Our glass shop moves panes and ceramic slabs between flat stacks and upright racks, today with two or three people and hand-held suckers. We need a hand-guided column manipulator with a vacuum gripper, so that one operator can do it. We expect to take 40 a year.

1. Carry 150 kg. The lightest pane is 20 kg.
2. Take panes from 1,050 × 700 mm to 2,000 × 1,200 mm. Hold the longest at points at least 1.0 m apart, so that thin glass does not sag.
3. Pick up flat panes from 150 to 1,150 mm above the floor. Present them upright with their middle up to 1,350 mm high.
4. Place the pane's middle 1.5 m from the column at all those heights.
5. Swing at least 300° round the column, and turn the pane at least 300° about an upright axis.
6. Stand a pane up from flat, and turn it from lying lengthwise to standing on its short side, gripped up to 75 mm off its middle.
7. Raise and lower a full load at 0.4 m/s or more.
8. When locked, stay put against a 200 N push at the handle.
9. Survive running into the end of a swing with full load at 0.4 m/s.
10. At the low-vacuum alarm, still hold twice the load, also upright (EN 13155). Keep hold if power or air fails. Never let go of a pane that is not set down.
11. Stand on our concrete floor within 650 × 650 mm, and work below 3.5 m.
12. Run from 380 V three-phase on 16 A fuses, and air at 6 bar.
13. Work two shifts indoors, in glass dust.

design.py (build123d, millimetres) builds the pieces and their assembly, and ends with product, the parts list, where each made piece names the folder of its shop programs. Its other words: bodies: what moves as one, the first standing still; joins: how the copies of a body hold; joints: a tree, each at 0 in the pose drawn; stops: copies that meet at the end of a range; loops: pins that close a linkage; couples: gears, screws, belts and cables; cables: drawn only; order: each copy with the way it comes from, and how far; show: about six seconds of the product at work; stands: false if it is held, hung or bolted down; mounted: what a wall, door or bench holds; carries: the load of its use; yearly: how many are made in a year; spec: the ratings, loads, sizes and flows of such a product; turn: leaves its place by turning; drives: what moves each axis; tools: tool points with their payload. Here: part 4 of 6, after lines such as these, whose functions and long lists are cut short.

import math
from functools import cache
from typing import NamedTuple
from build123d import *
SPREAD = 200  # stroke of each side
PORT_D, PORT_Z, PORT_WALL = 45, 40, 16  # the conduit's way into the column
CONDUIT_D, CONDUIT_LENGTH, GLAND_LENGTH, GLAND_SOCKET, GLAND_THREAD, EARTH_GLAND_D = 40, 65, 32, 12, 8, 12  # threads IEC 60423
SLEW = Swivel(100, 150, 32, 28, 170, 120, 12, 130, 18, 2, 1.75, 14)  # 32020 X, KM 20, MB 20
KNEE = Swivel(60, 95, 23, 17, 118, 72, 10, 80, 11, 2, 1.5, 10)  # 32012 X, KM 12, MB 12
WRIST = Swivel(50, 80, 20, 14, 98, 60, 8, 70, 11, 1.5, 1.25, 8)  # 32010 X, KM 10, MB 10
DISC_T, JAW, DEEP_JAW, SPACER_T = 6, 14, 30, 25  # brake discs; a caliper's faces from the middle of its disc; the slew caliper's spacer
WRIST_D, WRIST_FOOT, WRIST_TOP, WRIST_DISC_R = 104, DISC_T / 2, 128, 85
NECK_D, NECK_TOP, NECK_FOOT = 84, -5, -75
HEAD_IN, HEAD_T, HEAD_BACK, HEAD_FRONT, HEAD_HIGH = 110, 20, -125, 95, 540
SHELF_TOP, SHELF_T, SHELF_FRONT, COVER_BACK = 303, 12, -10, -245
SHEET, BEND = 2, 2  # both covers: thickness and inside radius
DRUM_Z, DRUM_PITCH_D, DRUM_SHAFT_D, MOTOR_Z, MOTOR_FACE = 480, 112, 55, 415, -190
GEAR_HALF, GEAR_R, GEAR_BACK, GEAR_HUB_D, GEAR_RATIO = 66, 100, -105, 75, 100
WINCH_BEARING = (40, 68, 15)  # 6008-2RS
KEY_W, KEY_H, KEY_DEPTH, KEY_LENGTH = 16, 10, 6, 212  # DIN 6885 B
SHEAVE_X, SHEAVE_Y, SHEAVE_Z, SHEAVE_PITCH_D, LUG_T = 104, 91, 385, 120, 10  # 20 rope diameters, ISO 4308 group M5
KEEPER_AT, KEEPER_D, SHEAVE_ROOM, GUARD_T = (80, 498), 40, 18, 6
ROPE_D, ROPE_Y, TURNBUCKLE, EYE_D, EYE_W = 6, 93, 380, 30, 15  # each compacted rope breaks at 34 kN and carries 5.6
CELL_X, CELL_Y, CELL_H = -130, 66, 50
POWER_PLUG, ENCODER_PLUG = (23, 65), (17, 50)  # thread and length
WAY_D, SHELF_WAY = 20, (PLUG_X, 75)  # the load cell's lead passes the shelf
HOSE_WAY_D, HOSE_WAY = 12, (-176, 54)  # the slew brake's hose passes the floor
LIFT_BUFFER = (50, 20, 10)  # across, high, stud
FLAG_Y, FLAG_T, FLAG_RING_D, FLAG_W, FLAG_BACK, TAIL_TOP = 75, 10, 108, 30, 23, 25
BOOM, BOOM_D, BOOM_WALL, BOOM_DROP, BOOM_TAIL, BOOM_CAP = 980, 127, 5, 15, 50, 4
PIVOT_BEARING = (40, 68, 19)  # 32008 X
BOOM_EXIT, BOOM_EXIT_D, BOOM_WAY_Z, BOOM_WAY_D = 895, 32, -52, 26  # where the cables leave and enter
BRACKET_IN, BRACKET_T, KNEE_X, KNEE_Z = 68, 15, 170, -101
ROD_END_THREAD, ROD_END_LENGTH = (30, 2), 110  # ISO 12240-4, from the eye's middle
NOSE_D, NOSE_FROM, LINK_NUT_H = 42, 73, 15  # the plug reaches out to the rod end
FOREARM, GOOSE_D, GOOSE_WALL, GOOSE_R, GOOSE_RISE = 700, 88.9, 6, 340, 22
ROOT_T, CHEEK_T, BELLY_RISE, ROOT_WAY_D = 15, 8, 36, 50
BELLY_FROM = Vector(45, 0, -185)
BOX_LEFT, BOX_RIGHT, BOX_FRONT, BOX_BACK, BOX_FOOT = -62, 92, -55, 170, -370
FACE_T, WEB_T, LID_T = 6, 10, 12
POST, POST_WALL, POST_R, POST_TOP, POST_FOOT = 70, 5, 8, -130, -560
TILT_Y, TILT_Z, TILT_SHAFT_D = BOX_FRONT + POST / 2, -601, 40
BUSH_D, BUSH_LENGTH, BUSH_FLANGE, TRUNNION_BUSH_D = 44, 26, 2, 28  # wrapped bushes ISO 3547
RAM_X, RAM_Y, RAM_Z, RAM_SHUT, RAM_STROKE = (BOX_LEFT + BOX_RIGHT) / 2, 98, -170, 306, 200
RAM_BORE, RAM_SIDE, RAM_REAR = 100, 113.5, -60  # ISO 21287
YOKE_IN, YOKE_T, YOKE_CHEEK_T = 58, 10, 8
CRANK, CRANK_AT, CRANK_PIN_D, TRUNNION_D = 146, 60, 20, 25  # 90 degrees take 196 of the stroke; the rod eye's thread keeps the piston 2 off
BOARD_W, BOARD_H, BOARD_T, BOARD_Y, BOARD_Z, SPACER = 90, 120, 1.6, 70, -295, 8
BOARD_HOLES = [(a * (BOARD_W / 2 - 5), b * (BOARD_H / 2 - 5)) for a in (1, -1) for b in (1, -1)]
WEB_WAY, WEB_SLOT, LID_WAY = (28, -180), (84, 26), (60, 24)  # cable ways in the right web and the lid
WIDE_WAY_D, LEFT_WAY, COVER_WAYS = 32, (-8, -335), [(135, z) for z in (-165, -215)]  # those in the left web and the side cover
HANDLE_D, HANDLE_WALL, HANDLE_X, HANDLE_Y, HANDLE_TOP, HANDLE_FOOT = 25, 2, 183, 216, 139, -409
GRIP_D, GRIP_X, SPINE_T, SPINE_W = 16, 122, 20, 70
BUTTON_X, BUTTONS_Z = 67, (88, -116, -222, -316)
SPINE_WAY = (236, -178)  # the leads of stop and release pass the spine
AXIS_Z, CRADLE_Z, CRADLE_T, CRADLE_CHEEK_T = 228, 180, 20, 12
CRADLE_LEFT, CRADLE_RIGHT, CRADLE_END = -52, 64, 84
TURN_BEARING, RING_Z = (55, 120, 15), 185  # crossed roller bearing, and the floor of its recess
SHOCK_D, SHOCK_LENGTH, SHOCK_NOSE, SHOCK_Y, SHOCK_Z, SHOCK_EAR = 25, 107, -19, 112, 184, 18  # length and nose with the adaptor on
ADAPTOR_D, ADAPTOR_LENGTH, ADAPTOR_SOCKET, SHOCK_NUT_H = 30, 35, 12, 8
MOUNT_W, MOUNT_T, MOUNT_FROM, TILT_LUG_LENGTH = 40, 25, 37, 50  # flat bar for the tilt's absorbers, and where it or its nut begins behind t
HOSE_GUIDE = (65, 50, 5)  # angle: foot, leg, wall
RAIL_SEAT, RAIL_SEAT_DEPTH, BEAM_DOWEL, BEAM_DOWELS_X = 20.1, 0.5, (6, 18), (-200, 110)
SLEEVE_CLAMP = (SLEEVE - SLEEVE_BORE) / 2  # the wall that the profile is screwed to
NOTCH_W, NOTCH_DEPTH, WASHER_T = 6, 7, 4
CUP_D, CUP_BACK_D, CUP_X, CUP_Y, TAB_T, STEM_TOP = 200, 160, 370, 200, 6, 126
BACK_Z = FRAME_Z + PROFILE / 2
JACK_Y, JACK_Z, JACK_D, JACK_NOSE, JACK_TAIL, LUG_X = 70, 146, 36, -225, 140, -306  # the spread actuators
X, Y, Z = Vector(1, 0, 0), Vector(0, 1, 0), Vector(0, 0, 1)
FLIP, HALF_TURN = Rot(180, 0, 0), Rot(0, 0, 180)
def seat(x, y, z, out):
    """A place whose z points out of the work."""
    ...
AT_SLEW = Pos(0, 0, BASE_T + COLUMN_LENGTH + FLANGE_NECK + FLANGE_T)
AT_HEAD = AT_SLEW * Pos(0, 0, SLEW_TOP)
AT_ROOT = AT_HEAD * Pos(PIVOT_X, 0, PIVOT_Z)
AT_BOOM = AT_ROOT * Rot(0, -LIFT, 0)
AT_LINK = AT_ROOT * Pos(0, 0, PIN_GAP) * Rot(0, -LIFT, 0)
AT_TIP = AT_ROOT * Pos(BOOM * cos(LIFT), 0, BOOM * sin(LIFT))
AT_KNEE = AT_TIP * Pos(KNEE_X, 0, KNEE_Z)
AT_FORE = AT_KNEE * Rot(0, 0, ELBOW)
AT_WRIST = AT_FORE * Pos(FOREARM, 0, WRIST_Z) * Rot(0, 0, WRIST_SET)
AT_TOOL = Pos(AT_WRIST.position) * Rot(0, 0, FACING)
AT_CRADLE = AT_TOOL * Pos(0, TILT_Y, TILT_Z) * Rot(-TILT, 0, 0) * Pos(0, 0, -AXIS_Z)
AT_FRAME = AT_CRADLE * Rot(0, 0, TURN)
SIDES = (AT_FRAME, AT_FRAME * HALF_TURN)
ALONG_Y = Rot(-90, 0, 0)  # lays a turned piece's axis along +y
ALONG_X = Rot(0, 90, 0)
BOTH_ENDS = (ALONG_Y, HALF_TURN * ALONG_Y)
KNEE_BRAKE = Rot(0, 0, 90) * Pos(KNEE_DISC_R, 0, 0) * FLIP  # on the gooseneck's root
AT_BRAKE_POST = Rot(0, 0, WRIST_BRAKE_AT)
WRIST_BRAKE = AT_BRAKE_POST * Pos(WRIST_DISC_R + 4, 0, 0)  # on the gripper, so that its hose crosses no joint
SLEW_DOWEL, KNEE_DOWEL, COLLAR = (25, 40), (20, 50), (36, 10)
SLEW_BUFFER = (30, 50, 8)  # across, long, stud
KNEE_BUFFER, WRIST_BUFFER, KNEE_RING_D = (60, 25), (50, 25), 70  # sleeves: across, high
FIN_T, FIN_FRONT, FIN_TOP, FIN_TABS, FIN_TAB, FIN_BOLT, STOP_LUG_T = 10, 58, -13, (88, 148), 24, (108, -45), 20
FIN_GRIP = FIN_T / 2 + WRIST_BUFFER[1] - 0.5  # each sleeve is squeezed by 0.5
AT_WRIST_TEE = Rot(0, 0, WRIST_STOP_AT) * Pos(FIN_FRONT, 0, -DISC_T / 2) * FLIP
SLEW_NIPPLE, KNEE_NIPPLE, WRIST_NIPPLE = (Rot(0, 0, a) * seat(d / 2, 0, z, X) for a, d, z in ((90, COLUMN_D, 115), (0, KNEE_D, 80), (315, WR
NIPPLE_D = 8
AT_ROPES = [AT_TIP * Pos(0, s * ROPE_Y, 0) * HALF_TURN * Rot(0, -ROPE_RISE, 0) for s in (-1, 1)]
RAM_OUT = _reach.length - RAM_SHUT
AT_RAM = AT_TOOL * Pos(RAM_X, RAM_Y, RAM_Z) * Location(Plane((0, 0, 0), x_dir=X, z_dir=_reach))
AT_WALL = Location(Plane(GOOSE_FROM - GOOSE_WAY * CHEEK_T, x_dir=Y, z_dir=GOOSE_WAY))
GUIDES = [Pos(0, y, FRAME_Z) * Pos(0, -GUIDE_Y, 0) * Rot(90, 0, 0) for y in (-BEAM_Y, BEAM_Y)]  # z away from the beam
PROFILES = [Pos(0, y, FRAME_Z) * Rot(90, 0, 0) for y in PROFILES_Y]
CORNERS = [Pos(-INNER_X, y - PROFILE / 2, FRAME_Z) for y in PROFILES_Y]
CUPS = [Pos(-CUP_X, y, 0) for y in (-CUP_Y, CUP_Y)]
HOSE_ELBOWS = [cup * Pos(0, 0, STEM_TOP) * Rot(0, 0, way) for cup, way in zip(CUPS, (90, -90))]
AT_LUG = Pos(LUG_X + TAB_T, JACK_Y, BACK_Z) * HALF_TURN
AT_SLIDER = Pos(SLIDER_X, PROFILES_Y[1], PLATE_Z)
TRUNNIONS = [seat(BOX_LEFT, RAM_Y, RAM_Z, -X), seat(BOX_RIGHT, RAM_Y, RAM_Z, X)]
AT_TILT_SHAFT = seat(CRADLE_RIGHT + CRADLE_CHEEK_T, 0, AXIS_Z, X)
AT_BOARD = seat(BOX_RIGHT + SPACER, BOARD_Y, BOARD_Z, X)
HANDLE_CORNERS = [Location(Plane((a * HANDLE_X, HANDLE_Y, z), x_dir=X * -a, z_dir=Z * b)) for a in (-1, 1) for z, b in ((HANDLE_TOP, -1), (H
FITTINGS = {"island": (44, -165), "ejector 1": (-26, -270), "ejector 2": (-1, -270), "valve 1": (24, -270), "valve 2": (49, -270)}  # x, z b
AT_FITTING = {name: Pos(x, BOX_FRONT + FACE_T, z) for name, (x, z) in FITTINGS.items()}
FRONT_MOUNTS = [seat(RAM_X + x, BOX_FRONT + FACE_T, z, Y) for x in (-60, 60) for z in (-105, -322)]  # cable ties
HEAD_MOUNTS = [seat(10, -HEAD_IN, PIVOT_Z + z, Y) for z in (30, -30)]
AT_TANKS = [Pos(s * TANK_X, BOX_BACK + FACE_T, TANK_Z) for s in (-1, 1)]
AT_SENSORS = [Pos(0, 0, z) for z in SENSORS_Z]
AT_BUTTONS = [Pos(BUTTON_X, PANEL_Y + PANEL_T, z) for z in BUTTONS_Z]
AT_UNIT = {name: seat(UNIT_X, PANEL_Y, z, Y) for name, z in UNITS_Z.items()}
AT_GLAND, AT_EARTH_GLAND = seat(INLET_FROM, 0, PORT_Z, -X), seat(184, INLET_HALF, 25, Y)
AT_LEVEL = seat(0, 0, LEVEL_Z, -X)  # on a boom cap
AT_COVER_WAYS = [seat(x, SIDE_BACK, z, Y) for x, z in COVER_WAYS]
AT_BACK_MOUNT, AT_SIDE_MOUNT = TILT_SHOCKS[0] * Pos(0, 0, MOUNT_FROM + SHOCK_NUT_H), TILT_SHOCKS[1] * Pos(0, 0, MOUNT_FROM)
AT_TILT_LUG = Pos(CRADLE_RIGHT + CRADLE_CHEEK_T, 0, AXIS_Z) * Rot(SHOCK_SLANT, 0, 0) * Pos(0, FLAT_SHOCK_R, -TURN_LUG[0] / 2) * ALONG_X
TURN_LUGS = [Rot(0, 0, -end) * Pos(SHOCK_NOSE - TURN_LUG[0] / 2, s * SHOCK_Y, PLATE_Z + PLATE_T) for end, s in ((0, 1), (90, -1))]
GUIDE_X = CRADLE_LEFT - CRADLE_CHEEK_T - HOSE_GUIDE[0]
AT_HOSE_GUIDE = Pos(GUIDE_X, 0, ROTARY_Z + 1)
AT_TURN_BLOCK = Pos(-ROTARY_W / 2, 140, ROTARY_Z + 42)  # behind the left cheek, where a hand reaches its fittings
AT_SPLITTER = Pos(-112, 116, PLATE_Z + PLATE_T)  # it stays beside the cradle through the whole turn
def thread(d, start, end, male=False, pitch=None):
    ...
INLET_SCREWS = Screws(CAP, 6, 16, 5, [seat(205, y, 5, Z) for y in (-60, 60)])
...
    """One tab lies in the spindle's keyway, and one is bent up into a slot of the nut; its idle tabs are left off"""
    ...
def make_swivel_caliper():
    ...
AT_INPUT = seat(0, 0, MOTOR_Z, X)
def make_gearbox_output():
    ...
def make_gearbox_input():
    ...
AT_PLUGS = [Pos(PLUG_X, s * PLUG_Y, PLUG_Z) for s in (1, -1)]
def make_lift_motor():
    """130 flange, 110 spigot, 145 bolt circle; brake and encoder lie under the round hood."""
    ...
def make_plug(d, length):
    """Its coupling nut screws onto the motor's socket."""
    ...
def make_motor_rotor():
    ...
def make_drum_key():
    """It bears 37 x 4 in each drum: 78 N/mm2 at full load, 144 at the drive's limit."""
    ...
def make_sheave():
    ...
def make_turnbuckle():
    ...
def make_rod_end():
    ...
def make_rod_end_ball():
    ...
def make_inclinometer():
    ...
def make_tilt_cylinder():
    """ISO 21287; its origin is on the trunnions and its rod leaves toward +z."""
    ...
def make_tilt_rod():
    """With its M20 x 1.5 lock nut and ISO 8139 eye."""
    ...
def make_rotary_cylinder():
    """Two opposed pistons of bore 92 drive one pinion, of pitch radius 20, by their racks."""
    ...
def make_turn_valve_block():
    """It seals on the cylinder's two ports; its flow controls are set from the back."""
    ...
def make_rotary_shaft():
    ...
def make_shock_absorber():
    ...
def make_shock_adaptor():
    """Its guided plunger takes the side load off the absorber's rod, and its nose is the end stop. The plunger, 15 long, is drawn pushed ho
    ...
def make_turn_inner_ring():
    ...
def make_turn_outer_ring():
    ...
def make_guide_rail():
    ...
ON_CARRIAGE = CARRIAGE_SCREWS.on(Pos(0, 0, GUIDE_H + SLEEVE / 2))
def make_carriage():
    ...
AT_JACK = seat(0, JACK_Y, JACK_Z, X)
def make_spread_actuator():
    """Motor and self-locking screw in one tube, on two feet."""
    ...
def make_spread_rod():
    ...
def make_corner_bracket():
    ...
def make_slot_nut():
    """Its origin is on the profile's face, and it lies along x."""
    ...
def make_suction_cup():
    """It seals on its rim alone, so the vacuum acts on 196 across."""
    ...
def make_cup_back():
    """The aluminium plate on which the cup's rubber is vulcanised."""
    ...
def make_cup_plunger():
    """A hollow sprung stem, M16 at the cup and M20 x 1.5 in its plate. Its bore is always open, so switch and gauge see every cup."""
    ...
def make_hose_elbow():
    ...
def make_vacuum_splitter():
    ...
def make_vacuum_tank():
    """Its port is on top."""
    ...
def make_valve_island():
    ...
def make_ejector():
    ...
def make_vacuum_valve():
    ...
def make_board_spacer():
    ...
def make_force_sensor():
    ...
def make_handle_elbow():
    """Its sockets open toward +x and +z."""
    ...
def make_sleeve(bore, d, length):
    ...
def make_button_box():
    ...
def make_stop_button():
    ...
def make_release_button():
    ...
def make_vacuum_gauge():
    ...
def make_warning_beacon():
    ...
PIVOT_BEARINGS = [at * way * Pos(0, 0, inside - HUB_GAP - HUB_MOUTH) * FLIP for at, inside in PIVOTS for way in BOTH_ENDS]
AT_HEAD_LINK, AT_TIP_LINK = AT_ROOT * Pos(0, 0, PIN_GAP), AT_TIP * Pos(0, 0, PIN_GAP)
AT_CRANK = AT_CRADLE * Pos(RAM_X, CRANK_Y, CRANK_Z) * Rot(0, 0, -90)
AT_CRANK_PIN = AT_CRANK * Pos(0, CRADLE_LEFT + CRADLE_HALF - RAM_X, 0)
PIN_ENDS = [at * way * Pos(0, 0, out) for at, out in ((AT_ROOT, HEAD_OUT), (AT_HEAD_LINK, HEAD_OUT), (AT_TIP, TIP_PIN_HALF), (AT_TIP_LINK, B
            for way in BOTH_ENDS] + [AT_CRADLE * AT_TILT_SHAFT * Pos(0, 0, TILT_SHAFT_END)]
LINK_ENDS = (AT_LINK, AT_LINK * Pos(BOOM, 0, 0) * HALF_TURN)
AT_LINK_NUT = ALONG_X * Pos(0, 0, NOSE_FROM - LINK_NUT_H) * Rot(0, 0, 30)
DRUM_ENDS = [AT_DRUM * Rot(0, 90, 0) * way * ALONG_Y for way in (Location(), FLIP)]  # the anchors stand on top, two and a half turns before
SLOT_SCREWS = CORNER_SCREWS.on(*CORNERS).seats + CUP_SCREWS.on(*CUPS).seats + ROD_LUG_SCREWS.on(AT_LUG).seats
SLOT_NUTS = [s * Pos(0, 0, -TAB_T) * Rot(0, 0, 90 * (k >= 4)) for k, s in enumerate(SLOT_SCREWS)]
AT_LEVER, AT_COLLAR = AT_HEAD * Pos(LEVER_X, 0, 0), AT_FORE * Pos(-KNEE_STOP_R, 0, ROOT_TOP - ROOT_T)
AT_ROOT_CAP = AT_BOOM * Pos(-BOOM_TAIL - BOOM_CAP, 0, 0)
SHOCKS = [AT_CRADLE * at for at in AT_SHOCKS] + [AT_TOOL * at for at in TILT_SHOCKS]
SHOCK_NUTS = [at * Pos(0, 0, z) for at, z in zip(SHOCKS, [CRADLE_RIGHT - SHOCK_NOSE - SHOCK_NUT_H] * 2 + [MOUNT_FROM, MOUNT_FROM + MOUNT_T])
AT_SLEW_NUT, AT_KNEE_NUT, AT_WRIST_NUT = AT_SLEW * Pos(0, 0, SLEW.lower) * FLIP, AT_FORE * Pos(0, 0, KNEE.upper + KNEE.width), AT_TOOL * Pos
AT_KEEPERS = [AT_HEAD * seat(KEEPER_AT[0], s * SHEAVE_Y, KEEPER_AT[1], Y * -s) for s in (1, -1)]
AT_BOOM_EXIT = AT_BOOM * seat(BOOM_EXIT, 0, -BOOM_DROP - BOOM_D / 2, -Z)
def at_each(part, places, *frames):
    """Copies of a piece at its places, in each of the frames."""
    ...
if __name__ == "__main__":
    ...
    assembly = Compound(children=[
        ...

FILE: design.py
        AT_HEAD * AT_INPUT * make_gearbox_input(),  # Gearbox input-1
        DRUM_ENDS[0] * make_gearbox_output(),  # Gearbox output-1
        AT_HEAD * make_lift_motor(),  # Lift motor-1
        AT_HEAD * AT_INPUT * make_motor_rotor(),  # Motor rotor-1
        *MOTOR_SCREWS.copies(AT_HEAD),  # Motor screw
        AT_HEAD * AT_PLUGS[0] * make_plug(*POWER_PLUG),  # Motor plug-1
        AT_HEAD * AT_PLUGS[1] * make_plug(*ENCODER_PLUG),  # Encoder plug-1
        DRUM_ENDS[0] * make_drum_shaft(),  # Drum shaft-1
        DRUM_ENDS[0] * make_drum_key(),  # Drum key-1
        DRUM_ENDS[1] * make_rope_drum(),  # Rope drum-1
        DRUM_ENDS[0] * make_far_rope_drum(),  # Far rope drum-1
        *at_each(make_drum_washer(), DRUM_ENDS),  # Drum washer
        *at_each(make_inner_ring(WINCH_BEARING), [Pos(0, 0, BEARING_FROM)], *DRUM_ENDS),  # Winch inner ring
        *at_each(make_outer_ring(WINCH_BEARING), [Pos(0, 0, BEARING_FROM)], *DRUM_ENDS),  # Winch outer ring
        *at_each(make_winch_ring(), WINCH_CAPS, AT_HEAD),  # Winch ring
        *at_each(make_winch_cap(), WINCH_CAPS, AT_HEAD),  # Winch cap
        *WINCH_CAP_SCREWS.on(*WINCH_CAPS).copies(AT_HEAD),  # Winch cap screw
        *at_each(make_sheave_lug(), [Pos(0, s * (HEAD_IN - LUG_T / 2), 0) for s in (1, -1)], AT_HEAD),  # Sheave lug
        AT_HEAD * Pos(SHEAVE_X, 0, SHEAVE_Z) * ALONG_Y * make_sheave_axle(),  # Sheave axle-1
        *at_each(make_sheave(), [Pos(SHEAVE_X, 0, SHEAVE_Z) * way * Pos(0, 0, SHEAVE_Y) for way in BOTH_ENDS], AT_HEAD),  # Sheave
        *LUG_SCREWS.copies(AT_HEAD),  # Lug screw
        *at_each(make_sheave_guard(), [Pos(0, s * (SHEAVE_Y - SHEAVE_ROOM / 2 - GUARD_T / 2), 0) for s in (1, -1)], AT_HEAD),  # Sheave guard
        *at_each(make_rope_keeper(), AT_KEEPERS),  # Rope keeper
        *KEEPER_SCREWS.copies(*AT_KEEPERS),  # Keeper screw
        AT_BOOM * make_boom_tube(),  # Boom tube-1
        *at_each(make_boom_cap(), [AT_ROOT_CAP, AT_BOOM * Pos(BOOM + BOOM_TAIL, 0, 0)]),  # Boom cap
        AT_ROOT_CAP * AT_LEVEL * make_inclinometer(),  # Inclinometer-1
        *LEVEL_SCREWS.copies(AT_ROOT_CAP * AT_LEVEL),  # Inclinometer screw
        AT_BOOM * ALONG_Y * make_root_hub(),  # Root hub-1
        AT_BOOM * Pos(BOOM, 0, 0) * ALONG_Y * make_tip_hub(),  # Tip hub-1
        *at_each(make_limit_flag(), [Pos(0, s * FLAG_Y, 0) for s in (1, -1)], AT_BOOM),  # Limit flag
        *at_each(make_race(PIVOT_BEARING), PIVOT_BEARINGS),  # Pivot race
        *at_each(make_cone(PIVOT_BEARING), PIVOT_BEARINGS),  # Pivot cone
        *at_each(make_pivot_washer(), [FLIP], *PIVOT_BEARINGS),  # Pivot washer
        AT_ROOT * ALONG_Y * make_root_spacer(),  # Root spacer-1
        AT_TIP * ALONG_Y * make_tip_spacer(),  # Tip spacer-1
        AT_ROOT * ALONG_Y * make_root_pin(),  # Root pin-1
        AT_HEAD_LINK * ALONG_Y * make_head_link_pin(),  # Head link pin-1
        AT_TIP * ALONG_Y * make_tip_pin(),  # Tip pin-1
        AT_TIP_LINK * ALONG_Y * make_elbow_link_pin(),  # Elbow link pin-1
        *at_each(make_pin_cap(), PIN_ENDS),  # Pin cap
        *PIN_SCREW.copies(*PIN_ENDS),  # Pin screw
        *at_each(make_rope_sleeve(), BOTH_ENDS, AT_TIP),  # Rope sleeve
        *at_each(make_turnbuckle(), AT_ROPES),  # Turnbuckle
        AT_LINK * ALONG_X * make_link_tube(),  # Link tube-1
        LINK_ENDS[0] * ALONG_X * make_link_plug(),  # Link plug-1
        LINK_ENDS[0] * AT_LINK_NUT * make_nut(ROD_END_THREAD[0], 46, LINK_NUT_H),  # Link nut-1
        LINK_ENDS[0] * make_rod_end(),  # Rod end-1
        AT_HEAD_LINK * ALONG_Y * make_rod_end_ball(),  # Rod end ball-1
        LINK_ENDS[1] * ALONG_X * make_left_hand_plug(),  # Left hand plug-1
        LINK_ENDS[1] * AT_LINK_NUT * make_nut(ROD_END_THREAD[0], 46, LINK_NUT_H),  # Left hand nut-1
        LINK_ENDS[1] * make_rod_end(),  # Left hand rod end-1
        AT_TIP_LINK * ALONG_Y * make_rod_end_ball(),  # Left hand rod end ball-1
        *at_each(make_elbow_plate(), [Pos(0, s * (BRACKET_IN + BRACKET_T / 2), 0) for s in (1, -1)], AT_TIP),  # Elbow plate
        *at_each(make_elbow_boss(), BOTH_ENDS, AT_TIP_LINK),  # Elbow boss
        AT_KNEE * make_elbow_housing(),  # Elbow housing-1
        *at_each(make_race(KNEE), bearing_places(KNEE), AT_KNEE),  # Elbow race
        *at_each(make_cone(KNEE), bearing_places(KNEE), AT_KNEE),  # Elbow cone
        AT_KNEE * Pos(0, 0, DISC_T / 2 + 1) * make_seal(KNEE),  # Elbow seal-1
        AT_KNEE * make_elbow_disc(),  # Elbow disc-1
        *KNEE_DISC_SCREWS.copies(AT_KNEE),  # Elbow disc screw
        AT_KNEE * make_stop_block(),  # Stop block-1
        *STOP_SCREWS.copies(AT_KNEE),  # Stop screw
        AT_KNEE * make_elbow_cap(),  # Elbow cap-1
        *KNEE_CAP_SCREWS.copies(AT_KNEE),  # Elbow cap screw
        AT_FORE * make_elbow_spindle(),  # Elbow spindle-1
        AT_KNEE_NUT * make_tab_washer(KNEE),  # Elbow tab washer-1
        AT_KNEE_NUT * make_locknut(KNEE),  # Elbow locknut-1
        AT_FORE * make_root_plate(),  # Root plate-1
        *at_each(make_root_cheek(), [Pos(0, s * (GOOSE_D + CHEEK_T) / 2, 0) for s in (1, -1)], AT_FORE),  # Root cheek
        AT_FORE * AT_WALL * make_root_wall(),  # Root wall-1
        AT_FORE * AT_WALL * FLIP * make_grommet(ROOT_WAY_D, CHEEK_T),  # Root grommet-1
        AT_FORE * Pos(BELLY_FROM) * Rot(0, -BELLY_RISE, 0) * make_root_belly(),  # Root belly-1
        AT_FORE * make_gooseneck(),  # Gooseneck-1
        AT_WRIST * make_gooseneck_flange(),  # Gooseneck flange-1
        *ROOT_SCREWS.copies(AT_FORE),  # Root screw
        AT_COLLAR * make_stop_collar(),  # Stop collar-1
        AT_COLLAR * Pos(0, 0, -COLLAR[1]) * make_dowel(*KNEE_DOWEL),  # Elbow stop pin-1
        AT_COLLAR * Pos(0, 0, ROOT_T) * make_sleeve(KNEE_DOWEL[0] - 0.8, *KNEE_BUFFER),  # Elbow buffer-1
        AT_COLLAR * Pos(0, 0, ROOT_T) * make_buffer_ring(),  # Buffer ring-1
        *BRAKE_SCREWS.copies(AT_FORE * KNEE_BRAKE),  # Brake screw
        AT_WRIST * make_swivel_housing(),  # Swivel housing-1
        *GOOSE_SCREWS.copies(AT_WRIST),  # Flange screw
        *at_each(make_race(WRIST), bearing_places(WRIST), AT_WRIST),  # Swivel race
        *at_each(make_cone(WRIST), bearing_places(WRIST), AT_WRIST),  # Swivel cone
        AT_WRIST * Pos(0, 0, WRIST_FOOT) * make_seal(WRIST),  # Swivel seal-1
        AT_WRIST * make_swivel_disc(),  # Swivel disc-1
        *WRIST_DISC_SCREWS.copies(AT_WRIST),  # Swivel disc screw
        AT_WRIST * AT_WRIST_TEE * make_swivel_stop(),  # Swivel stop-1
        *WRIST_STOP_SCREWS.copies(AT_WRIST * AT_WRIST_TEE),  # Swivel stop screw
        AT_TOOL * make_swivel_spindle(),  # Swivel spindle-1
        AT_WRIST_NUT * make_tab_washer(WRIST),  # Swivel tab washer-1
        AT_WRIST_NUT * make_locknut(WRIST),  # Swivel locknut-1
        AT_TOOL * AT_BRAKE_POST * make_brake_post(),  # Brake post-1
        AT_TOOL * AT_BRAKE_POST * make_brake_plate(),  # Brake plate-1
        AT_TOOL * WRIST_BRAKE * make_swivel_caliper(),  # Swivel caliper-1
        *WRIST_BRAKE_SCREWS.copies(AT_TOOL * WRIST_BRAKE),  # Swivel brake screw
        AT_TOOL * make_stop_fin(),  # Stop fin-1
        *at_each(make_stop_lug(), [Pos(s * (FIN_GRIP + STOP_LUG_T / 2), 0, 0) for s in (-1, 1)], AT_TOOL),  # Stop lug
        *at_each(make_sleeve(BUFFER_SCREW.d + 0.5, *WRIST_BUFFER), [seat(s * (FIN_T / 2 - 0.5), *FIN_BOLT, X * s) for s in (-1, 1)], AT_TOOL),  # Swivel buffer
        *BUFFER_SCREW.copies(AT_TOOL),  # Buffer screw
        AT_TOOL * seat(FIN_GRIP + STOP_LUG_T, *FIN_BOLT, X) * make_nut(BUFFER_SCREW.d, 18, 10.8),  # Buffer nut-1
        AT_TOOL * make_housing_lid(),  # Housing lid-1
        AT_TOOL * make_front_plate(),  # Front plate-1
        AT_TOOL * make_left_web(),  # Left web-1
        AT_TOOL * make_right_web(),  # Right web-1
        AT_TOOL * make_post(),  # Post-1
        AT_TOOL * make_post_foot(),  # Post foot-1
        AT_TOOL * AT_BACK_MOUNT * make_back_shock_mount(),  # Back shock mount-1
        AT_TOOL * AT_SIDE_MOUNT * make_side_shock_mount(),  # Side shock mount-1
        *at_each(make_bush(TILT_SHAFT_D, BUSH_D, BUSH_LENGTH, BUSH_FLANGE), [seat(BOX_RIGHT, TILT_Y, TILT_Z, -X), seat(BOX_RIGHT + POST, TILT_Y, TILT_Z, X)], AT_TOOL),  # Tilt bush
        *NECK_SCREWS.copies(AT_TOOL),  # Neck screw
        *at_each(make_vacuum_tank(), AT_TANKS, AT_TOOL),  # Vacuum tank
        *TANK_SCREWS.on(*AT_TANKS).copies(AT_TOOL),  # Tank screw
        AT_TOOL * AT_FITTING["island"] * make_valve_island(),  # Valve island-1
        *at_each(make_ejector(), [AT_FITTING["ejector 1"], AT_FITTING["ejector 2"]], AT_TOOL),  # Ejector
        *at_each(make_vacuum_valve(), [AT_FITTING["valve 1"], AT_FITTING["valve 2"]], AT_TOOL),  # Vacuum valve
        *FITTING_SCREWS.on(*AT_FITTING.values()).copies(AT_TOOL),  # Fitting screw
        AT_RAM * make_tilt_cylinder(),  # Tilt cylinder-1
        AT_RAM * Pos(0, 0, RAM_OUT) * make_tilt_rod(),  # Tilt rod-1
        AT_RAM * make_yoke_top(),  # Yoke top-1
        *at_each(make_yoke_cheek(), [Location(), HALF_TURN], AT_RAM),  # Yoke cheek
        *at_each(make_bush(TRUNNION_D, TRUNNION_BUSH_D, YOKE_CHEEK_T), [seat(s * (YOKE_IN + YOKE_CHEEK_T), 0, 0, X * s) for s in (1, -1)], AT_RAM),  # Trunnion bush
        *YOKE_SCREWS.copies(AT_RAM),  # Yoke screw
        *at_each(make_trunnion_pin(), TRUNNIONS, AT_TOOL),  # Trunnion pin
        *TRUNNION_SCREWS.on(*TRUNNIONS).copies(AT_TOOL),  # Trunnion screw
        *at_each(make_board_spacer(), [Pos(x, y, 0) for x, y in BOARD_HOLES], AT_TOOL * AT_BOARD),  # Board spacer
        AT_TOOL * AT_BOARD * make_gripper_board(),  # Gripper board-1
        *BOARD_SCREWS.copies(AT_TOOL * AT_BOARD),  # Board screw
        AT_TOOL * make_side_cover(),  # Side cover-1
        *SIDE_SCREWS.copies(AT_TOOL),  # Side screw
        AT_TOOL * make_back_plate(),  # Back plate-1
        *BACK_SCREWS.copies(AT_TOOL),  # Back screw
        *at_each(make_force_sensor(), AT_SENSORS, AT_TOOL),  # Force sensor
        *SENSOR_SCREWS.on(*AT_SENSORS).copies(AT_TOOL),  # Sensor screw
        AT_TOOL * make_handle_spine(),  # Handle spine-1
        *SPINE_SCREWS.on(*AT_SENSORS).copies(AT_TOOL),  # Spine screw
        *at_each(make_cross_tube(), [Pos(0, HANDLE_Y, HANDLE_TOP) * FLIP, Pos(0, HANDLE_Y, HANDLE_FOOT)], AT_TOOL),  # Cross tube
        *at_each(make_handle_insert(), [Pos(0, HANDLE_Y, z) * ALONG_X for z in (HANDLE_TOP, HANDLE_FOOT)], AT_TOOL),  # Handle insert
        *at_each(make_side_tube(), [Pos(s * HANDLE_X, HANDLE_Y, 0) for s in (-1, 1)], AT_TOOL),  # Side tube
        *at_each(make_handle_elbow(), HANDLE_CORNERS, AT_TOOL),  # Handle elbow
        *at_each(make_grip_bar(), [Pos(s * GRIP_X, HANDLE_Y, 0) for s in (-1, 1)], AT_TOOL),  # Grip bar
        *at_each(make_sleeve(GRIP_D - 0.5, 22, 112), [Pos(s * GRIP_X, HANDLE_Y, HANDLE_FOOT + 30) for s in (-1, 1)], AT_TOOL),  # Sensing grip
        *at_each(make_sleeve(HANDLE_D - 0.8, 29, 95), [seat(s * 14, HANDLE_Y, HANDLE_FOOT, X * s) for s in (-1, 1)], AT_TOOL),  # Rubber grip
        *HANDLE_SCREWS.copies(AT_TOOL),  # Handle screw
        AT_TOOL * make_control_panel(),  # Control panel-1
        *PANEL_SCREWS.copies(AT_TOOL),  # Panel screw
        *at_each(make_button_box(), AT_BUTTONS, AT_TOOL),  # Button box
        *BUTTON_SCREWS.on(*AT_BUTTONS).copies(AT_TOOL),  # Button screw
        AT_TOOL * AT_UNIT["stop"] * make_stop_button(),  # Stop button-1
        AT_TOOL * AT_UNIT["release"] * make_release_button(),  # Release button-1
        AT_TOOL * AT_UNIT["beacon"] * make_warning_beacon(),  # Warning beacon-1
        *at_each(make_vacuum_gauge(), [AT_UNIT["gauge 1"], AT_UNIT["gauge 2"]], AT_TOOL),  # Vacuum gauge
        *at_each(make_nut(22, 28, 6), [at * FLIP for at in AT_UNIT.values()], AT_TOOL),  # Button nut
        AT_CRADLE * make_cradle_plate(),  # Cradle plate-1
        AT_CRADLE * make_left_cradle_cheek(),  # Left cradle cheek-1
        AT_CRADLE * make_right_cradle_cheek(),  # Right cradle cheek-1
        AT_CRADLE * AT_HOSE_GUIDE * make_hose_guide(),  # Hose guide-1
        AT_CRADLE * AT_TILT_LUG * make_tilt_lug(),  # Tilt lug-1
        *at_each(make_shock_absorber(), SHOCKS),  # Shock absorber

        *at_each(make_shock_adaptor(), SHOCKS),  # Shock adaptor
        *at_each(make_nut(SHOCK_D, 32, SHOCK_NUT_H), SHOCK_NUTS),  # Shock nut
        AT_CRADLE * AT_TILT_SHAFT * make_tilt_shaft(),  # Tilt shaft-1
        *TILT_SHAFT_SCREWS.copies(AT_CRADLE * AT_TILT_SHAFT),  # Shaft screw
        AT_CRANK_PIN * ALONG_Y * make_crank_pin(),  # Crank pin-1
        AT_CRANK * BOTH_ENDS[0] * make_crank_sleeve(),  # Crank sleeve-1
        AT_CRANK * BOTH_ENDS[1] * make_long_crank_sleeve(),  # Long crank sleeve-1
        AT_CRADLE * make_rotary_cylinder(),  # Rotary cylinder-1
        AT_FRAME * make_rotary_shaft(),  # Rotary shaft-1
        *ROTARY_SCREWS.copies(AT_CRADLE),  # Rotary screw
        AT_CRADLE * AT_TURN_BLOCK * make_turn_valve_block(),  # Turn valve block-1
        *TURN_BLOCK_SCREWS.copies(AT_CRADLE * AT_TURN_BLOCK),  # Block screw
        AT_CRADLE * make_turn_outer_ring(),  # Turn outer ring-1
        AT_FRAME * make_turn_inner_ring(),  # Turn inner ring-1
        *RING_SCREWS.copies(AT_CRADLE),  # Ring screw
        AT_FRAME * make_turn_hub(),  # Turn hub-1
        AT_FRAME * make_centre_plate(),  # Centre plate-1
        *at_each(make_turn_lug(), TURN_LUGS, AT_FRAME),  # Turn lug
        *HUB_SCREWS.copies(AT_FRAME),  # Hub screw
        *at_each(make_beam(), BEAMS, AT_FRAME),  # Beam
        *BEAM_SCREWS.on(*BEAMS).copies(AT_FRAME),  # Beam screw
        *at_each(make_dowel(*BEAM_DOWEL), BEAM_DOWELS, *[AT_FRAME * beam for beam in BEAMS]),  # Beam dowel
        *at_each(make_guide_rail(), GUIDES, *SIDES),  # Guide rail
        *GUIDE_SCREWS.on(*GUIDES).copies(*SIDES),  # Guide screw
        *at_each(make_carriage(), GUIDES, *SIDES),  # Carriage
        *at_each(make_carriage_sleeve(), PROFILES, *SIDES),  # Carriage sleeve
        *at_each(make_slide_profile(), PROFILES, *SIDES),  # Slide profile
        *CARRIAGE_SCREWS.on(*PROFILES).copies(*SIDES),  # Carriage screw
        *at_each(make_slot_nut(), [s * Pos(0, 0, -SLEEVE_CLAMP) for s in SLEEVE_SCREWS.on(*PROFILES).seats], *SIDES),  # Sleeve nut
        *SLEEVE_SCREWS.on(*PROFILES).copies(*SIDES),  # Sleeve screw
        *at_each(make_slot_slider(), [AT_SLIDER], *SIDES),  # Slot slider
        *SLIDER_SCREWS.on(AT_SLIDER).copies(*SIDES),  # Slider screw
        *at_each(make_end_rail(), SIDES),  # End rail
        *at_each(make_sleeve(8.4, 23, WASHER_T), [s * FLIP for s in RAIL_SCREWS.seats], *SIDES),  # Rail washer
        *RAIL_SCREWS.copies(*SIDES),  # Rail screw
        *at_each(make_corner_bracket(), CORNERS, *SIDES),  # Corner bracket
        *at_each(make_slot_nut(), SLOT_NUTS, *SIDES),  # Slot nut
        *CORNER_SCREWS._replace(seats=SLOT_SCREWS).copies(*SIDES),  # Slot screw
        *at_each(make_cup_plate(), CUPS, *SIDES),  # Cup plate
        *at_each(make_cup_plunger(), CUPS, *SIDES),  # Cup plunger
        *at_each(make_nut(20, 30, 10), [cup * Pos(0, 0, z) for cup in CUPS for z in (BACK_Z - 10, BACK_Z + TAB_T)], *SIDES),  # Plunger nut
        *at_each(make_hose_elbow(), HOSE_ELBOWS, *SIDES),  # Hose elbow
        *at_each(make_cup_back(), CUPS, *SIDES),  # Cup back
        *at_each(make_suction_cup(), CUPS, *SIDES),  # Suction cup
        *at_each(make_spread_actuator(), SIDES),  # Spread actuator
        *at_each(make_spread_rod(), SIDES),  # Spread rod
        *JACK_SCREWS.copies(*SIDES),  # Foot screw
        *at_each(make_rod_lug(), [AT_LUG], *SIDES),  # Rod lug
        *at_each(make_nut(10, 16, 5), [AT_JACK * Pos(0, 0, x) for x in (LUG_X - 5, LUG_X + TAB_T)], *SIDES),  # Rod nut
        *at_each(make_grease_nipple(), [AT_SLEW * SLEW_NIPPLE, AT_KNEE * KNEE_NIPPLE, AT_WRIST * WRIST_NIPPLE]),  # Grease nipple
        *NECK_PLUG.copies(AT_TOOL),  # Neck plug
        *SMALL_PLUGS.copies(AT_TOOL),  # Small plug
        *at_each(make_grommet(WAY_D, SHELF_T), [AT_HEAD * Pos(*SHELF_WAY, SHELF_TOP), AT_TOOL * Pos(*LID_WAY, NECK_FOOT)]),  # Plate grommet
        AT_HEAD * Pos(*HOSE_WAY, HEAD_T) * make_grommet(HOSE_WAY_D, HEAD_T, lip=3),  # Floor grommet-1
        *at_each(make_grommet(BOOM_WAY_D, BOOM_CAP), [seat(x, 0, BOOM_WAY_Z, X) for x in (-BOOM_TAIL, BOOM + BOOM_TAIL + BOOM_CAP)], AT_BOOM),  # Boom grommet
        AT_BOOM_EXIT * make_grommet(BOOM_EXIT_D, BOOM_WALL + 3),  # Exit grommet-1
        *at_each(make_grommet(WIDE_WAY_D, SHEET), AT_COVER_WAYS, AT_TOOL),  # Cover grommet
        AT_TOOL * Pos(BOX_RIGHT, *WEB_WAY) * make_web_grommet(),  # Web grommet-1
        AT_TOOL * seat(BOX_LEFT, *LEFT_WAY, -X) * make_grommet(WIDE_WAY_D, WEB_T),  # Left grommet-1
        AT_TOOL * seat(SPINE_T / 2, *SPINE_WAY, X) * make_grommet(WAY_D, SPINE_T),  # Spine grommet-1
        AT_CRADLE * seat(GUIDE_X, 0, AXIS_Z, -X) * make_grommet(WIDE_WAY_D, HOSE_GUIDE[2]),  # Guide grommet-1
        AT_FRAME * AT_SPLITTER * make_vacuum_splitter(),  # Vacuum splitter-1
        *SPLITTER_SCREWS.copies(AT_FRAME * AT_SPLITTER),  # Splitter screw
    ])

# ================================================================ product
BLUE, WHITE, BLACK = "#0b2fa6 paint", "#e9e9e6 paint", "black paint"
STEEL, SHAFT, STAINLESS, EXTRUDED = "structural steel S355", "alloy steel 42CrMo4", "stainless steel 304", "aluminium 6063-T6"  # 42CrMo4 is bought quenched and tempered


def made(material, finish, *names):
    return {name: {"folder": name.lower().replace(" ", "_"), "material": material, "finish": finish} for name in names}


def bought(name, finish, grams=None, threads=None, material=None):
    given = {"bought": name, "finish": finish, "grams": grams, "threads": threads, "material": material}
    return {key: value for key, value in given.items() if value}


def swivel_parts(name, swivel, bearing, grams):
    size, number = f"tapered roller bearing {bearing}, {swivel.bore} x {swivel.outside} x {swivel.width}", swivel.bore // 5
    nut_thread = thread(swivel.bore, (0, 0, swivel.washer), (0, 0, swivel.washer + swivel.nut_h), pitch=swivel.pitch)
    return {f"{name} race": bought(size, "steel", 0.35 * grams), f"{name} cone": bought(size, "steel", 0.65 * grams),
            f"{name} seal": bought(f"rotary shaft seal DIN 3760 {swivel.shoulder} x {swivel.outside} x {swivel.seal}", "black rubber", material="rubber NBR"),
            f"{name} locknut": bought(f"slotted shaft nut DIN 981 KM {number}, M{swivel.bore} x {swivel.pitch}", "steel", threads=[nut_thread]),
            f"{name} tab washer": bought(f"tab washer DIN 5406 MB {number}", "steel")}


SCREWS = {  # name: the set, how often it is used, its finish
    "Inlet screw": (INLET_SCREWS, 1), "Column screw": (COLUMN_SCREWS, 1), "Slew disc screw": (SLEW_DISC_SCREWS, 1), "Floor screw": (FLOOR_SCREWS, 1),
    "Slew brake screw": (SLEW_BRAKE_SCREWS, 1), "Unit screw": (UNIT_SCREWS, 2), "Switch screw": (SWITCH_SCREWS, 2, WHITE), "Cover screw": (COVER_SCREWS, 1, WHITE),
    "Socket screw": (SERVICE_SCREWS, 1), "Cell screw": (CELL_SCREW, 1), "Motor screw": (MOTOR_SCREWS, 1), "Winch cap screw": (WINCH_CAP_SCREWS, 2, "blackened steel"),
    "Lug screw": (LUG_SCREWS, 1, WHITE), "Pin screw": (PIN_SCREW, len(PIN_ENDS), "blackened steel"), "Elbow disc screw": (KNEE_DISC_SCREWS, 1), "Elbow cap screw": (KNEE_CAP_SCREWS, 1),
    "Root screw": (ROOT_SCREWS, 1), "Brake screw": (BRAKE_SCREWS, 1), "Flange screw": (GOOSE_SCREWS, 1), "Swivel brake screw": (WRIST_BRAKE_SCREWS, 1),
    "Swivel disc screw": (WRIST_DISC_SCREWS, 1), "Neck screw": (NECK_SCREWS, 1), "Fitting screw": (FITTING_SCREWS, len(FITTINGS), BLUE), "Trunnion screw": (TRUNNION_SCREWS, 2),
    "Board screw": (BOARD_SCREWS, 1), "Side screw": (SIDE_SCREWS, 1, BLUE), "Back screw": (BACK_SCREWS, 1), "Sensor screw": (SENSOR_SCREWS, 2), "Spine screw": (SPINE_SCREWS, 2),
    "Handle screw": (HANDLE_SCREWS, 1), "Panel screw": (PANEL_SCREWS, 1), "Button screw": (BUTTON_SCREWS, len(BUTTONS_Z)), "Shaft screw": (TILT_SHAFT_SCREWS, 1),
    "Rotary screw": (ROTARY_SCREWS, 1), "Ring screw": (RING_SCREWS, 1), "Hub screw": (HUB_SCREWS, 1), "Beam screw": (BEAM_SCREWS, 2), "Guide screw": (GUIDE_SCREWS, 4),
    "Carriage screw": (CARRIAGE_SCREWS, 4), "Rail screw": (RAIL_SCREWS, 2), "Slot screw": (CORNER_SCREWS, len(SLOT_SCREWS)), "Foot screw": (JACK_SCREWS, 2), "Splitter screw": (SPLITTER_SCREWS, 1),
    "Sleeve screw": (SLEEVE_SCREWS, 4), "Neck plug": (NECK_PLUG, 1), "Earth screw": (EARTH_SCREW, 2), "Slew stop screw": (SLEW_STOP_SCREWS, 1), "Stop screw": (STOP_SCREWS, 1),
    "Yoke screw": (YOKE_SCREWS, 1), "Slider screw": (SLIDER_SCREWS, 2), "Keeper screw": (KEEPER_SCREWS, 2), "Tie screw": (TIE_SCREWS, len(HEAD_MOUNTS)),
    "Mount screw": (MOUNT_SCREWS, len(FRONT_MOUNTS), BLUE), "Swivel stop screw": (WRIST_STOP_SCREWS, 1), "Buffer screw": (BUFFER_SCREW, 1), "Small plug": (SMALL_PLUGS, 1), "Tank screw": (TANK_SCREWS, 2),
    "Lid screw": (LID_SCREWS, 1, "blackened steel"), "Inclinometer screw": (LEVEL_SCREWS, 1), "Block screw": (TURN_BLOCK_SCREWS, 1), "Cheek screw": (CHEEK_TIE_SCREW, 1),
}
GEAR_RATED, MOTOR_LIMIT = 820, 13  # N m: the gearbox's rating, and what the servo drive lets the motor give
GEARBOX = f"right-angle planetary and bevel-helical gearbox {GEAR_RATIO}:1, {GEAR_RATED} N m, 1230 peak, 1640 in an emergency stop, hollow shaft {DRUM_SHAFT_D} H7"
MOTOR = "servomotor 400 V 3 kW, 3000 rpm, 9.5 N m, with absolute encoder and 14 N m power-off brake"
TILT_CYLINDER = f"compact air cylinder ISO 21287, {RAM_BORE} x {RAM_STROKE}, ordered with the M20 x 1.5 rod thread, with ISO 8139 eye 20, flow controls and pilot check valves"
ROTARY = "double-piston rack-and-pinion rotary air cylinder, bore 92, 90 degrees, 140 N m, with both ports on a flange face"
JACK = f"self-locking electric linear actuator 24 V 0.6 A, stroke {SPREAD}, 15 mm/s, pushes 300 N and holds 2500 N, with controller and end switches"
GUIDE = "linear ball guide size 20, rail 560 with holes at 120, long carriage"
ROD_END = "rod end ISO 12240-4 with lined spherical bearing, bore 30, M30 x 2, 110 long"
LEFT_ROD_END = f"{ROD_END}, left-hand thread"
ROD_END_SHANK = thread(ROD_END_THREAD[0], (52, 0, 0), (ROD_END_LENGTH, 0, 0), male=True, pitch=ROD_END_THREAD[1])
LINK_NUT_THREAD, PLUG_THREAD = (thread(ROD_END_THREAD[0], (0, 0, start), (0, 0, end), pitch=ROD_END_THREAD[1]) for start, end in ((0, LINK_NUT_H), (NOSE_FROM, ROD_END_LENGTH + 8)))
LEFT = {"left": True}
PIVOT = "tapered roller bearing 32008 X, 40 x 68 x 19, with sealing ring"
WINCH = "ball bearing 6008-2RS, 40 x 68 x 15"
CUP = f"flat suction cup {CUP_D}, NBR on an aluminium back, M16"
RING = "crossed roller bearing RU 85 with mounting holes, 55 x 120 x 15"
UNIT_THREAD = [thread(22, (0, 0, 0), (0, 0, -12), male=True, pitch=1)]

pieces = {
    **made(STEEL, BLUE, "Base plate", "Column tube", "Gusset", "Column flange", "Slew housing", "Housing lid", "Front plate", "Left web", "Right web", "Post", "Post foot",
           "Back plate", "Cradle plate", "Left cradle cheek", "Right cradle cheek", "Centre plate", "Beam", "Yoke top", "Yoke cheek", "Brake post", "Brake plate", "Stop lug", "Hose guide", "Turn lug"),
    **made(STEEL, WHITE, "Head floor", "Near head plate", "Far head plate", "Head shelf", "Head boss", "Boom tube", "Boom cap", "Root hub", "Tip hub", "Limit flag", "Link tube", "Link plug",
           "Elbow plate", "Elbow boss", "Elbow housing", "Elbow cap", "Root plate", "Root cheek", "Root wall", "Root belly", "Gooseneck", "Gooseneck flange", "Swivel housing", "Stop collar"),
    **made(STEEL, BLACK, "Winch cap", "Sheave lug", "Sheave guard"),
    **made(STEEL, "zinc steel", "Brake spacer", "Winch ring", "Pivot washer", "Crank sleeve", "Long crank sleeve", "Cup plate", "Rod lug", "Slew stop", "Stop block", "Stop fin", "Drum washer"),
    **made(SHAFT, "blackened steel", "Slew spindle", "Elbow spindle", "Drum shaft", "Sheave axle", "Root pin", "Tip pin", "Head link pin", "Elbow link pin", "Tilt shaft", "Crank pin", "Trunnion pin",
           "Rope drum", "Far rope drum", "Rope sleeve", "Swivel stop"),
    **made(SHAFT, BLUE, "Swivel spindle"),
    **made(STEEL, "blackened steel", "Rope keeper"),
    **made("steel C45", "blackened steel", "Turn hub"),
    **made("steel C45", "zinc steel", "Pin cap"),
    **made("stainless steel 420", "stainless steel", "Slew disc", "Elbow disc", "Swivel disc"),
    **made(STAINLESS, "stainless steel", "Cross tube", "Side tube", "Grip bar", "Handle insert"),
    **made("steel DC01", WHITE, "Rear cover"),
    **made("steel DC01", BLUE, "Side cover"),
    **made("aluminium 5052-H32", WHITE, "Handle spine", "Control panel"),
    **made(EXTRUDED, "anodised aluminium", "Slide profile", "End rail"),
    **made(EXTRUDED, BLUE, "Carriage sleeve"),
    **made("phosphor bronze", "bronze", "Slot slider"),
    **made("FR4", "green plastic", "Gripper board"),
    **made(STEEL, BLUE, "Back shock mount", "Side shock mount", "Tilt lug"),
    **made(STEEL, WHITE, "Left hand plug", "Buffer lug"),
    **made(STEEL, "zinc steel", "Stop lever"),
    **made(STEEL, "blackened steel", "Root spacer", "Tip spacer"),
    **made(SHAFT, "blackened steel", "Buffer ring"),
    **{name: bought(f"{s.kind} M{s.d}x{s.length}", finish[0] if finish else "zinc steel") for name, (s, _, *finish) in SCREWS.items()},
    **swivel_parts("Slew", SLEW, "32020 X", 1900),
    **swivel_parts("Elbow", KNEE, "32012 X", 590),
    **swivel_parts("Swivel", WRIST, "32010 X", 370),
    "Pivot race": bought(PIVOT, "steel", 95), "Pivot cone": bought(PIVOT, "steel", 175),
    "Winch inner ring": bought(WINCH, "steel", 80), "Winch outer ring": bought(WINCH, "steel", 110),
    "Turn inner ring": bought(RING, "steel", 400, HUB_SCREWS.threads(TURN_BEARING[2])), "Turn outer ring": bought(RING, "steel", 600),
    "Rod end": bought(ROD_END, "zinc steel", 750, [ROD_END_SHANK]), "Rod end ball": bought(ROD_END, "steel", 150),
    "Left hand rod end": bought(LEFT_ROD_END, "zinc steel", 750, [ROD_END_SHANK | LEFT]), "Left hand rod end ball": bought(LEFT_ROD_END, "steel", 150),
    "Link nut": bought("thin hexagon lock nut M30 x 2", "blackened steel", threads=[LINK_NUT_THREAD]),
    "Left hand nut": bought("thin hexagon lock nut M30 x 2, left-hand thread", "blackened steel", threads=[LINK_NUT_THREAD | LEFT]),
    "Plunger nut": bought("ISO4035 M20x1.5", "zinc steel"), "Rod nut": bought("ISO4035 M10", "zinc steel"), "Buffer nut": bought("ISO4032 M12", "zinc steel"),
    **{name: bought(f"hardened dowel pin ISO 8734, {d} m6 x {length}", "steel") for name, (d, length) in (("Slew stop pin", SLEW_DOWEL), ("Elbow stop pin", KNEE_DOWEL), ("Beam dowel", BEAM_DOWEL))},
    **{f"{name} buffer": bought(f"polyurethane buffer sleeve 95 Shore A, {d} x {size[0]} x {size[1]}", "black rubber", material="rubber")
       for name, d, size in (("Elbow", KNEE_DOWEL[0], KNEE_BUFFER), ("Swivel", BUFFER_SCREW.d, WRIST_BUFFER))},
    "Slew buffer": bought("steel-faced polyurethane buffer 95 Shore A, {} x {} with M{} stud".format(*SLEW_BUFFER), "#d8d2bc plastic", 65,
                          [thread(SLEW_BUFFER[2], (0, 0, 0), (0, 0, -SLEW_BUFFER[2]), male=True)], "rubber"),
    "Lift buffer": bought("steel-faced polyurethane buffer {} x {} with M{} stud, 25 kN".format(*LIFT_BUFFER), "black rubber", 110, [thread(LIFT_BUFFER[2], (0, 0, 0), (0, 0, -LIFT_BUFFER[2]), male=True)]),
    "Brake caliper": bought("spring-applied, air-released floating disc brake caliper, 3.6 kN of braking force", "dark grey paint", 1700, BRAKE_SCREWS.threads(JAW + DEEP_JAW)),
    "Swivel caliper": bought("spring-applied, air-released floating disc brake caliper, 1.2 kN of braking force", "aluminium", 600),
    "Shock absorber": bought("hydraulic shock absorber for slow, heavy loads, M25 x 1.5, stroke 15, 130 J", "blackened steel", 250,
                             [thread(SHOCK_D, (0, 0, ADAPTOR_LENGTH - ADAPTOR_SOCKET), (0, 0, SHOCK_LENGTH), male=True)]),
    "Shock adaptor": bought("side load adaptor for an M25 x 1.5 shock absorber, up to 25 degrees, with hardened plunger and stop nose", "blackened steel", 130,
                            [thread(SHOCK_D, (0, 0, ADAPTOR_LENGTH), (0, 0, ADAPTOR_LENGTH - ADAPTOR_SOCKET))]),
    "Shock nut": bought("thin hexagon lock nut M25 x 1.5", "blackened steel", threads=[thread(SHOCK_D, (0, 0, 0), (0, 0, SHOCK_NUT_H))]),
    "Tilt bush": bought(f"flanged steel bush lined with PTFE, ISO 3547, {TILT_SHAFT_D} x {BUSH_D} x {BUSH_LENGTH}", "zinc steel"),
    "Trunnion bush": bought(f"steel bush lined with PTFE, ISO 3547, {TRUNNION_D} x {TRUNNION_BUSH_D} x {YOKE_CHEEK_T}", "zinc steel"),
    "Tie mount": bought("screw-on cable tie mount M5", "black plastic", 3, [thread(5, (0, 0, 0), (0, 0, 11))]),
    "Inlet box": bought("junction box IP65 with keyed plug socket for motor, encoder and 24 V, and G1/2 air inlet", "light grey paint", 900, LID_SCREWS.threads()
                        + [thread(d, at.position, (at * Pos(0, 0, -GLAND_THREAD)).position, pitch=1.5) for d, at in ((CONDUIT_D, AT_GLAND), (EARTH_GLAND_D, AT_EARTH_GLAND))]),
    "Inlet lid": bought("gasketed lid of the junction box", "light grey paint", 60),
    "Inlet gland": bought("cable gland M40 x 1.5, IP68, with a strain-relieving insert for five lines and a conduit socket", "chrome", 170,
                          [thread(CONDUIT_D, (0, 0, 0), (0, 0, -GLAND_THREAD), male=True, pitch=1.5), thread(CONDUIT_D, (0, 0, GLAND_LENGTH), (0, 0, GLAND_LENGTH - GLAND_SOCKET), pitch=1.5)]),
    "Inlet conduit": bought(f"steel conduit nipple M40 x 1.5, {CONDUIT_LENGTH} long", "zinc steel", threads=[thread(CONDUIT_D, (0, 0, 0), (0, 0, GLAND_SOCKET + 3), male=True, pitch=1.5)]),
    "Earth gland": bought(f"GLAND M{EARTH_GLAND_D}", "grey plastic"),
    "Inclinometer": bought("inclinometer 24 V 0.5 W, 60 degrees each way to 0.1, 4 to 20 mA", "black plastic", 70),
    "Head terminals": bought("plug-in terminal block with load cell amplifier, 24 V 2 W", "grey plastic", 250, UNIT_SCREWS.threads()),
    "Air unit": bought("filter regulator G1/4, 6 bar, with 3/2 brake valve 24 V 2 W", "aluminium", 450, UNIT_SCREWS.threads()),
    "Limit switch": bought("inductive limit switch 24 V, range 4 mm", "black plastic", 120, SWITCH_SCREWS.threads()),
    "Service socket": bought("service socket with hinged lid, 10 poles, 24 V", "black plastic", 150, SERVICE_SCREWS.threads()),
    "Load cell": bought("tension and compression load cell 20 kN, M12", "stainless steel", 330,
                        [thread(12, (0, 0, 0), (0, 0, -SHELF_T), male=True), thread(12, (0, 0, CELL_H), (0, 0, CELL_H - 18))]),
    "Gearbox case": bought(GEARBOX, BLACK, 22000, MOTOR_SCREWS.threads()), "Gearbox input": bought(GEARBOX, "steel", 2300), "Gearbox output": bought(GEARBOX, "steel", 6700),
    "Lift motor": bought(MOTOR, BLACK, 10500, [thread(d, at.position, at.position - Z * 10, male=True, pitch=1) for at, (d, _) in zip(AT_PLUGS, (POWER_PLUG, ENCODER_PLUG))]),
    "Motor rotor": bought(MOTOR, "steel", 3500),
    **{f"{name} plug": bought(f"keyed round cable plug M{d} x 1, {poles} poles", "chrome", grams, [thread(d, (0, 0, 0), (0, 0, -10), pitch=1)])
       for name, (d, _), poles, grams in (("Motor", POWER_PLUG, 6, 130), ("Encoder", ENCODER_PLUG, 8, 60))},
    "Drum key": bought(f"parallel key DIN 6885 B {KEY_W} x {KEY_H} x {KEY_LENGTH}", "steel"),
    "Sheave": bought(f"rope sheave {SHEAVE_PITCH_D + 2 * ROPE_D} for {ROPE_D} mm rope, with sealed ball bearing, bore 20", "blackened steel", 850),
    "Turnbuckle": bought(f"turnbuckle M16 with lock nuts, PTFE-lined eye {EYE_D} and swage terminal for {ROPE_D} mm rope, working load 12 kN, breaks at 60", "#4a4640 paint", 900),
    "Vacuum tank": bought("vacuum reservoir 0.35 l with push-in port", "aluminium", 300),
    "Valve island": bought("valve island 24 V 5 W, six places: 5/3 valves for tilt and turn, a 3/2 for the brakes, outlets for the ejectors", "grey plastic", 550, FITTING_SCREWS.threads()),
    "Ejector": bought("self-regulating vacuum ejector with check valve and filter, 80 to 85 kPa", "black plastic", 200, FITTING_SCREWS.threads()),
    "Vacuum valve": bought("bistable 3/2 vacuum valve, two coils 24 V 4.8 W, with spool contact, reservoir port, and on its cup side a 75 kPa vacuum switch and a gauge port: stays at grip or at vent without power",
                           "brass", 320, FITTING_SCREWS.threads()),
    "Turn valve block": bought("flange-mounted twin pilot check valve with two flow controls, 6 mm push-in", "aluminium", 240),
    "Vacuum splitter": bought("distributor block for two vacuum circuits, 8 mm push-in", "aluminium", 140),
    "Tilt cylinder": bought(TILT_CYLINDER, "aluminium", 3500, YOKE_SCREWS.threads()), "Tilt rod": bought(TILT_CYLINDER, "chrome", 1800),
    "Rotary cylinder": bought(ROTARY, "aluminium", 7000, ROTARY_SCREWS.threads() + TURN_BLOCK_SCREWS.on(AT_TURN_BLOCK).threads()), "Rotary shaft": bought(ROTARY, "steel", 1200),
    "Spread actuator": bought(JACK, "aluminium", 950), "Spread rod": bought(JACK, "chrome", 300, [thread(10, (LUG_X - 9, JACK_Y, JACK_Z), (LUG_X + 16, JACK_Y, JACK_Z), male=True)]),
    "Guide rail": bought(GUIDE, "#8c8072 paint", 1240), "Carriage": bought(GUIDE, "black plastic", 390, ON_CARRIAGE.threads(), "steel"),
    "Corner bracket": bought("die-cast corner bracket 60 x 60 for slot 8", "aluminium", 90),
    **dict.fromkeys(("Slot nut", "Sleeve nut"), bought("slot nut M8 for slot 8", "zinc steel", threads=[thread(8, (0, 0, -2.2), (0, 0, -9.2))])),
    "Grease nipple": bought(f"grease nipple DIN 71412 A M{NIPPLE_D}", "zinc steel", threads=[thread(NIPPLE_D, (0, 0, 0), (0, 0, -6), male=True)]),

    **{f"{name} grommet": bought(f"rubber grommet for a {hole} hole in a {wall} wall", "black rubber", material="rubber")
       for name, hole, wall in (("Plate", WAY_D, SHELF_T), ("Floor", HOSE_WAY_D, HEAD_T), ("Boom", BOOM_WAY_D, BOOM_CAP), ("Cover", WIDE_WAY_D, SHEET), ("Column", PORT_D, PORT_WALL), ("Exit", BOOM_EXIT_D, BOOM_WALL + 3),
                                ("Root", ROOT_WAY_D, CHEEK_T), ("Left", WIDE_WAY_D, WEB_T), ("Guide", WIDE_WAY_D, HOSE_GUIDE[2]), ("Spine", WAY_D, SPINE_T), ("Web", "{} x {}".format(*WEB_SLOT), WEB_T))},
    "Earth lug": bought("ring terminal DIN 46234 6-6", "zinc steel", 3, material="copper"),
    "Rail washer": bought(f"thick washer DIN 6340, 8.4 x 23 x {WASHER_T}", "zinc steel"),
    "Suction cup": bought(CUP, "black rubber", 210), "Cup back": bought(CUP, BLACK, 440, [thread(16, (0, 0, 34), (0, 0, 20), pitch=2)], "aluminium"),
    "Cup plunger": bought("hollow spring plunger M20 x 1.5, open bore 8", "zinc steel", 220,
                          [thread(16, (0, 0, 34), (0, 0, 22), male=True, pitch=2), thread(20, (0, 0, 80), (0, 0, STEM_TOP), male=True, pitch=1.5),
                           thread(12, (0, 0, STEM_TOP), (0, 0, STEM_TOP - 10), pitch=1.5)]),
    "Hose elbow": bought("swivelling push-in elbow M12 x 1.5 for 8 mm hose", "black plastic", 25, [thread(12, (0, 0, 0), (0, 0, -8), male=True, pitch=1.5)]),
    "Board spacer": bought("hexagon spacer M3 x 8, male and female", "brass", threads=[thread(3, (0, 0, 0), (0, 0, -6)), thread(3, (0, 0, -SPACER), (0, 0, -SPACER - 6), male=True)]),
    "Force sensor": bought("handle force sensor 500 N with amplifier and overload stops for 5 kN and 100 N m, 24 V", "aluminium", 160, SENSOR_SCREWS.threads() + SPINE_SCREWS.threads()),
    "Handle elbow": bought("handrail elbow for 25 mm tube, stainless", "stainless steel", 95),
    "Sensing grip": bought("capacitive hand-sensing grip 22 x 112, 24 V", "black rubber", 40),
    "Rubber grip": bought("rubber grip sleeve 25 x 95", "black rubber", 20, material="rubber"),
    "Button box": bought("control box with two lit push buttons, 24 V", "#c9c7bf plastic", 110, BUTTON_SCREWS.threads()),
    "Stop button": bought("emergency stop button 22 mm, two break contacts, 24 V", "red plastic", 60, UNIT_THREAD),
    "Release button": bought("shrouded push button 22 mm, one make contact, 24 V", "black plastic", 40, UNIT_THREAD),
    "Vacuum gauge": bought("vacuum gauge 50, 0 to 100 kPa, red below 75, with 22 mm bulkhead stem", "stainless steel", 110, UNIT_THREAD),
    "Warning beacon": bought("flashing beacon with 95 dB sounder, two alarm inputs with a mute input each, and a buffer battery, 22 mm, 24 V 2 W", "#e8861a plastic", 130, UNIT_THREAD),
    "Button nut": bought("ring nut M22 x 1 for a control unit", "black plastic", 5, [thread(22, (0, 0, 0), (0, 0, 6), pitch=1)]),
}
pieces["Link plug"]["threads"], pieces["Left hand plug"]["threads"] = [PLUG_THREAD], [PLUG_THREAD | LEFT]
pieces["Right cradle cheek"]["threads"] = [thread(SHOCK_D, (CRADLE_RIGHT, y, SHOCK_Z), (CRADLE_RIGHT + CRADLE_CHEEK_T, y, SHOCK_Z)) for y in (-SHOCK_Y, SHOCK_Y)]
pieces["Back shock mount"]["threads"] = pieces["Side shock mount"]["threads"] = [thread(SHOCK_D, (0, 0, 0), (0, 0, MOUNT_T))]


def each(name, *numbers):
    """Names of copies: those numbered, or all of a set of screws."""
    return [f"{name}-{n}" for n in numbers or range(1, len(SCREWS[name][0].seats) * SCREWS[name][1] + 1)]


def one(*names):
    return [f"{name}-1" for name in names]


def two(*names):
    return [copy for name in names for copy in each(name, 1, 2)]


def four(*names):
    return [copy for name in names for copy in each(name, 1, 2, 3, 4)]


def screws(*names):
    return [copy for name in names for copy in each(name)]


def spot(frame, x=0, y=0, z=0):
    return [round(v, 3) for v in (frame * Pos(x, y, z)).position]


def toward(frame, way):
    return [round(v, 5) for v in (frame * Pos(way)).position - frame.position]


def of_side(side, name, count):
    return each(name, *range(side * count + 1, (side + 1) * count + 1))


def side_copies(side):
    counts = {"Carriage": 2, "Carriage sleeve": 2, "Slide profile": 2, "Carriage screw": 8, "Sleeve nut": 4, "Sleeve screw": 4, "End rail": 1, "Rail screw": 2, "Rail washer": 2,
              "Corner bracket": 2, "Slot nut": len(SLOT_NUTS),
              "Slot screw": len(SLOT_NUTS), "Cup plate": 2, "Cup plunger": 2, "Hose elbow": 2, "Plunger nut": 4, "Cup back": 2, "Suction cup": 2, "Spread rod": 1, "Rod lug": 1, "Rod nut": 2}
    return [copy for name, count in counts.items() for copy in of_side(side, name, count)]


bodies = {
    "column": one("Base plate"),
    "head": one("Head floor", "Near head plate", "Far head plate", "Head shelf", "Slew spindle", "Slew locknut", "Slew tab washer", "Stop lever", "Slew stop pin", "Root spacer", "Brake caliper", "Brake spacer",
                "Head terminals", "Air unit", "Rear cover", "Service socket", "Load cell", "Gearbox case", "Lift motor", "Motor plug", "Encoder plug", "Sheave axle", "Root pin", "Head link pin", "Rod end ball", "Plate grommet", "Floor grommet")
    + two("Slew cone", "Head boss", "Limit switch", "Winch outer ring", "Winch ring", "Winch cap", "Sheave lug", "Sheave", "Sheave guard", "Rope keeper", "Pivot cone", "Pivot washer", "Tie mount", "Buffer lug", "Slew buffer")
    + four("Pin cap", "Pin screw", "Lift buffer") + ["Earth lug-2", "Earth screw-2"]
    + screws("Floor screw", "Slew brake screw", "Unit screw", "Switch screw", "Cover screw", "Socket screw", "Cell screw", "Motor screw", "Winch cap screw", "Lug screw", "Keeper screw", "Tie screw"),
    "drums": one("Drum shaft", "Drum key", "Gearbox output", "Rope drum", "Far rope drum") + two("Drum washer", "Winch inner ring"),
    "rotor": one("Motor rotor", "Gearbox input"),
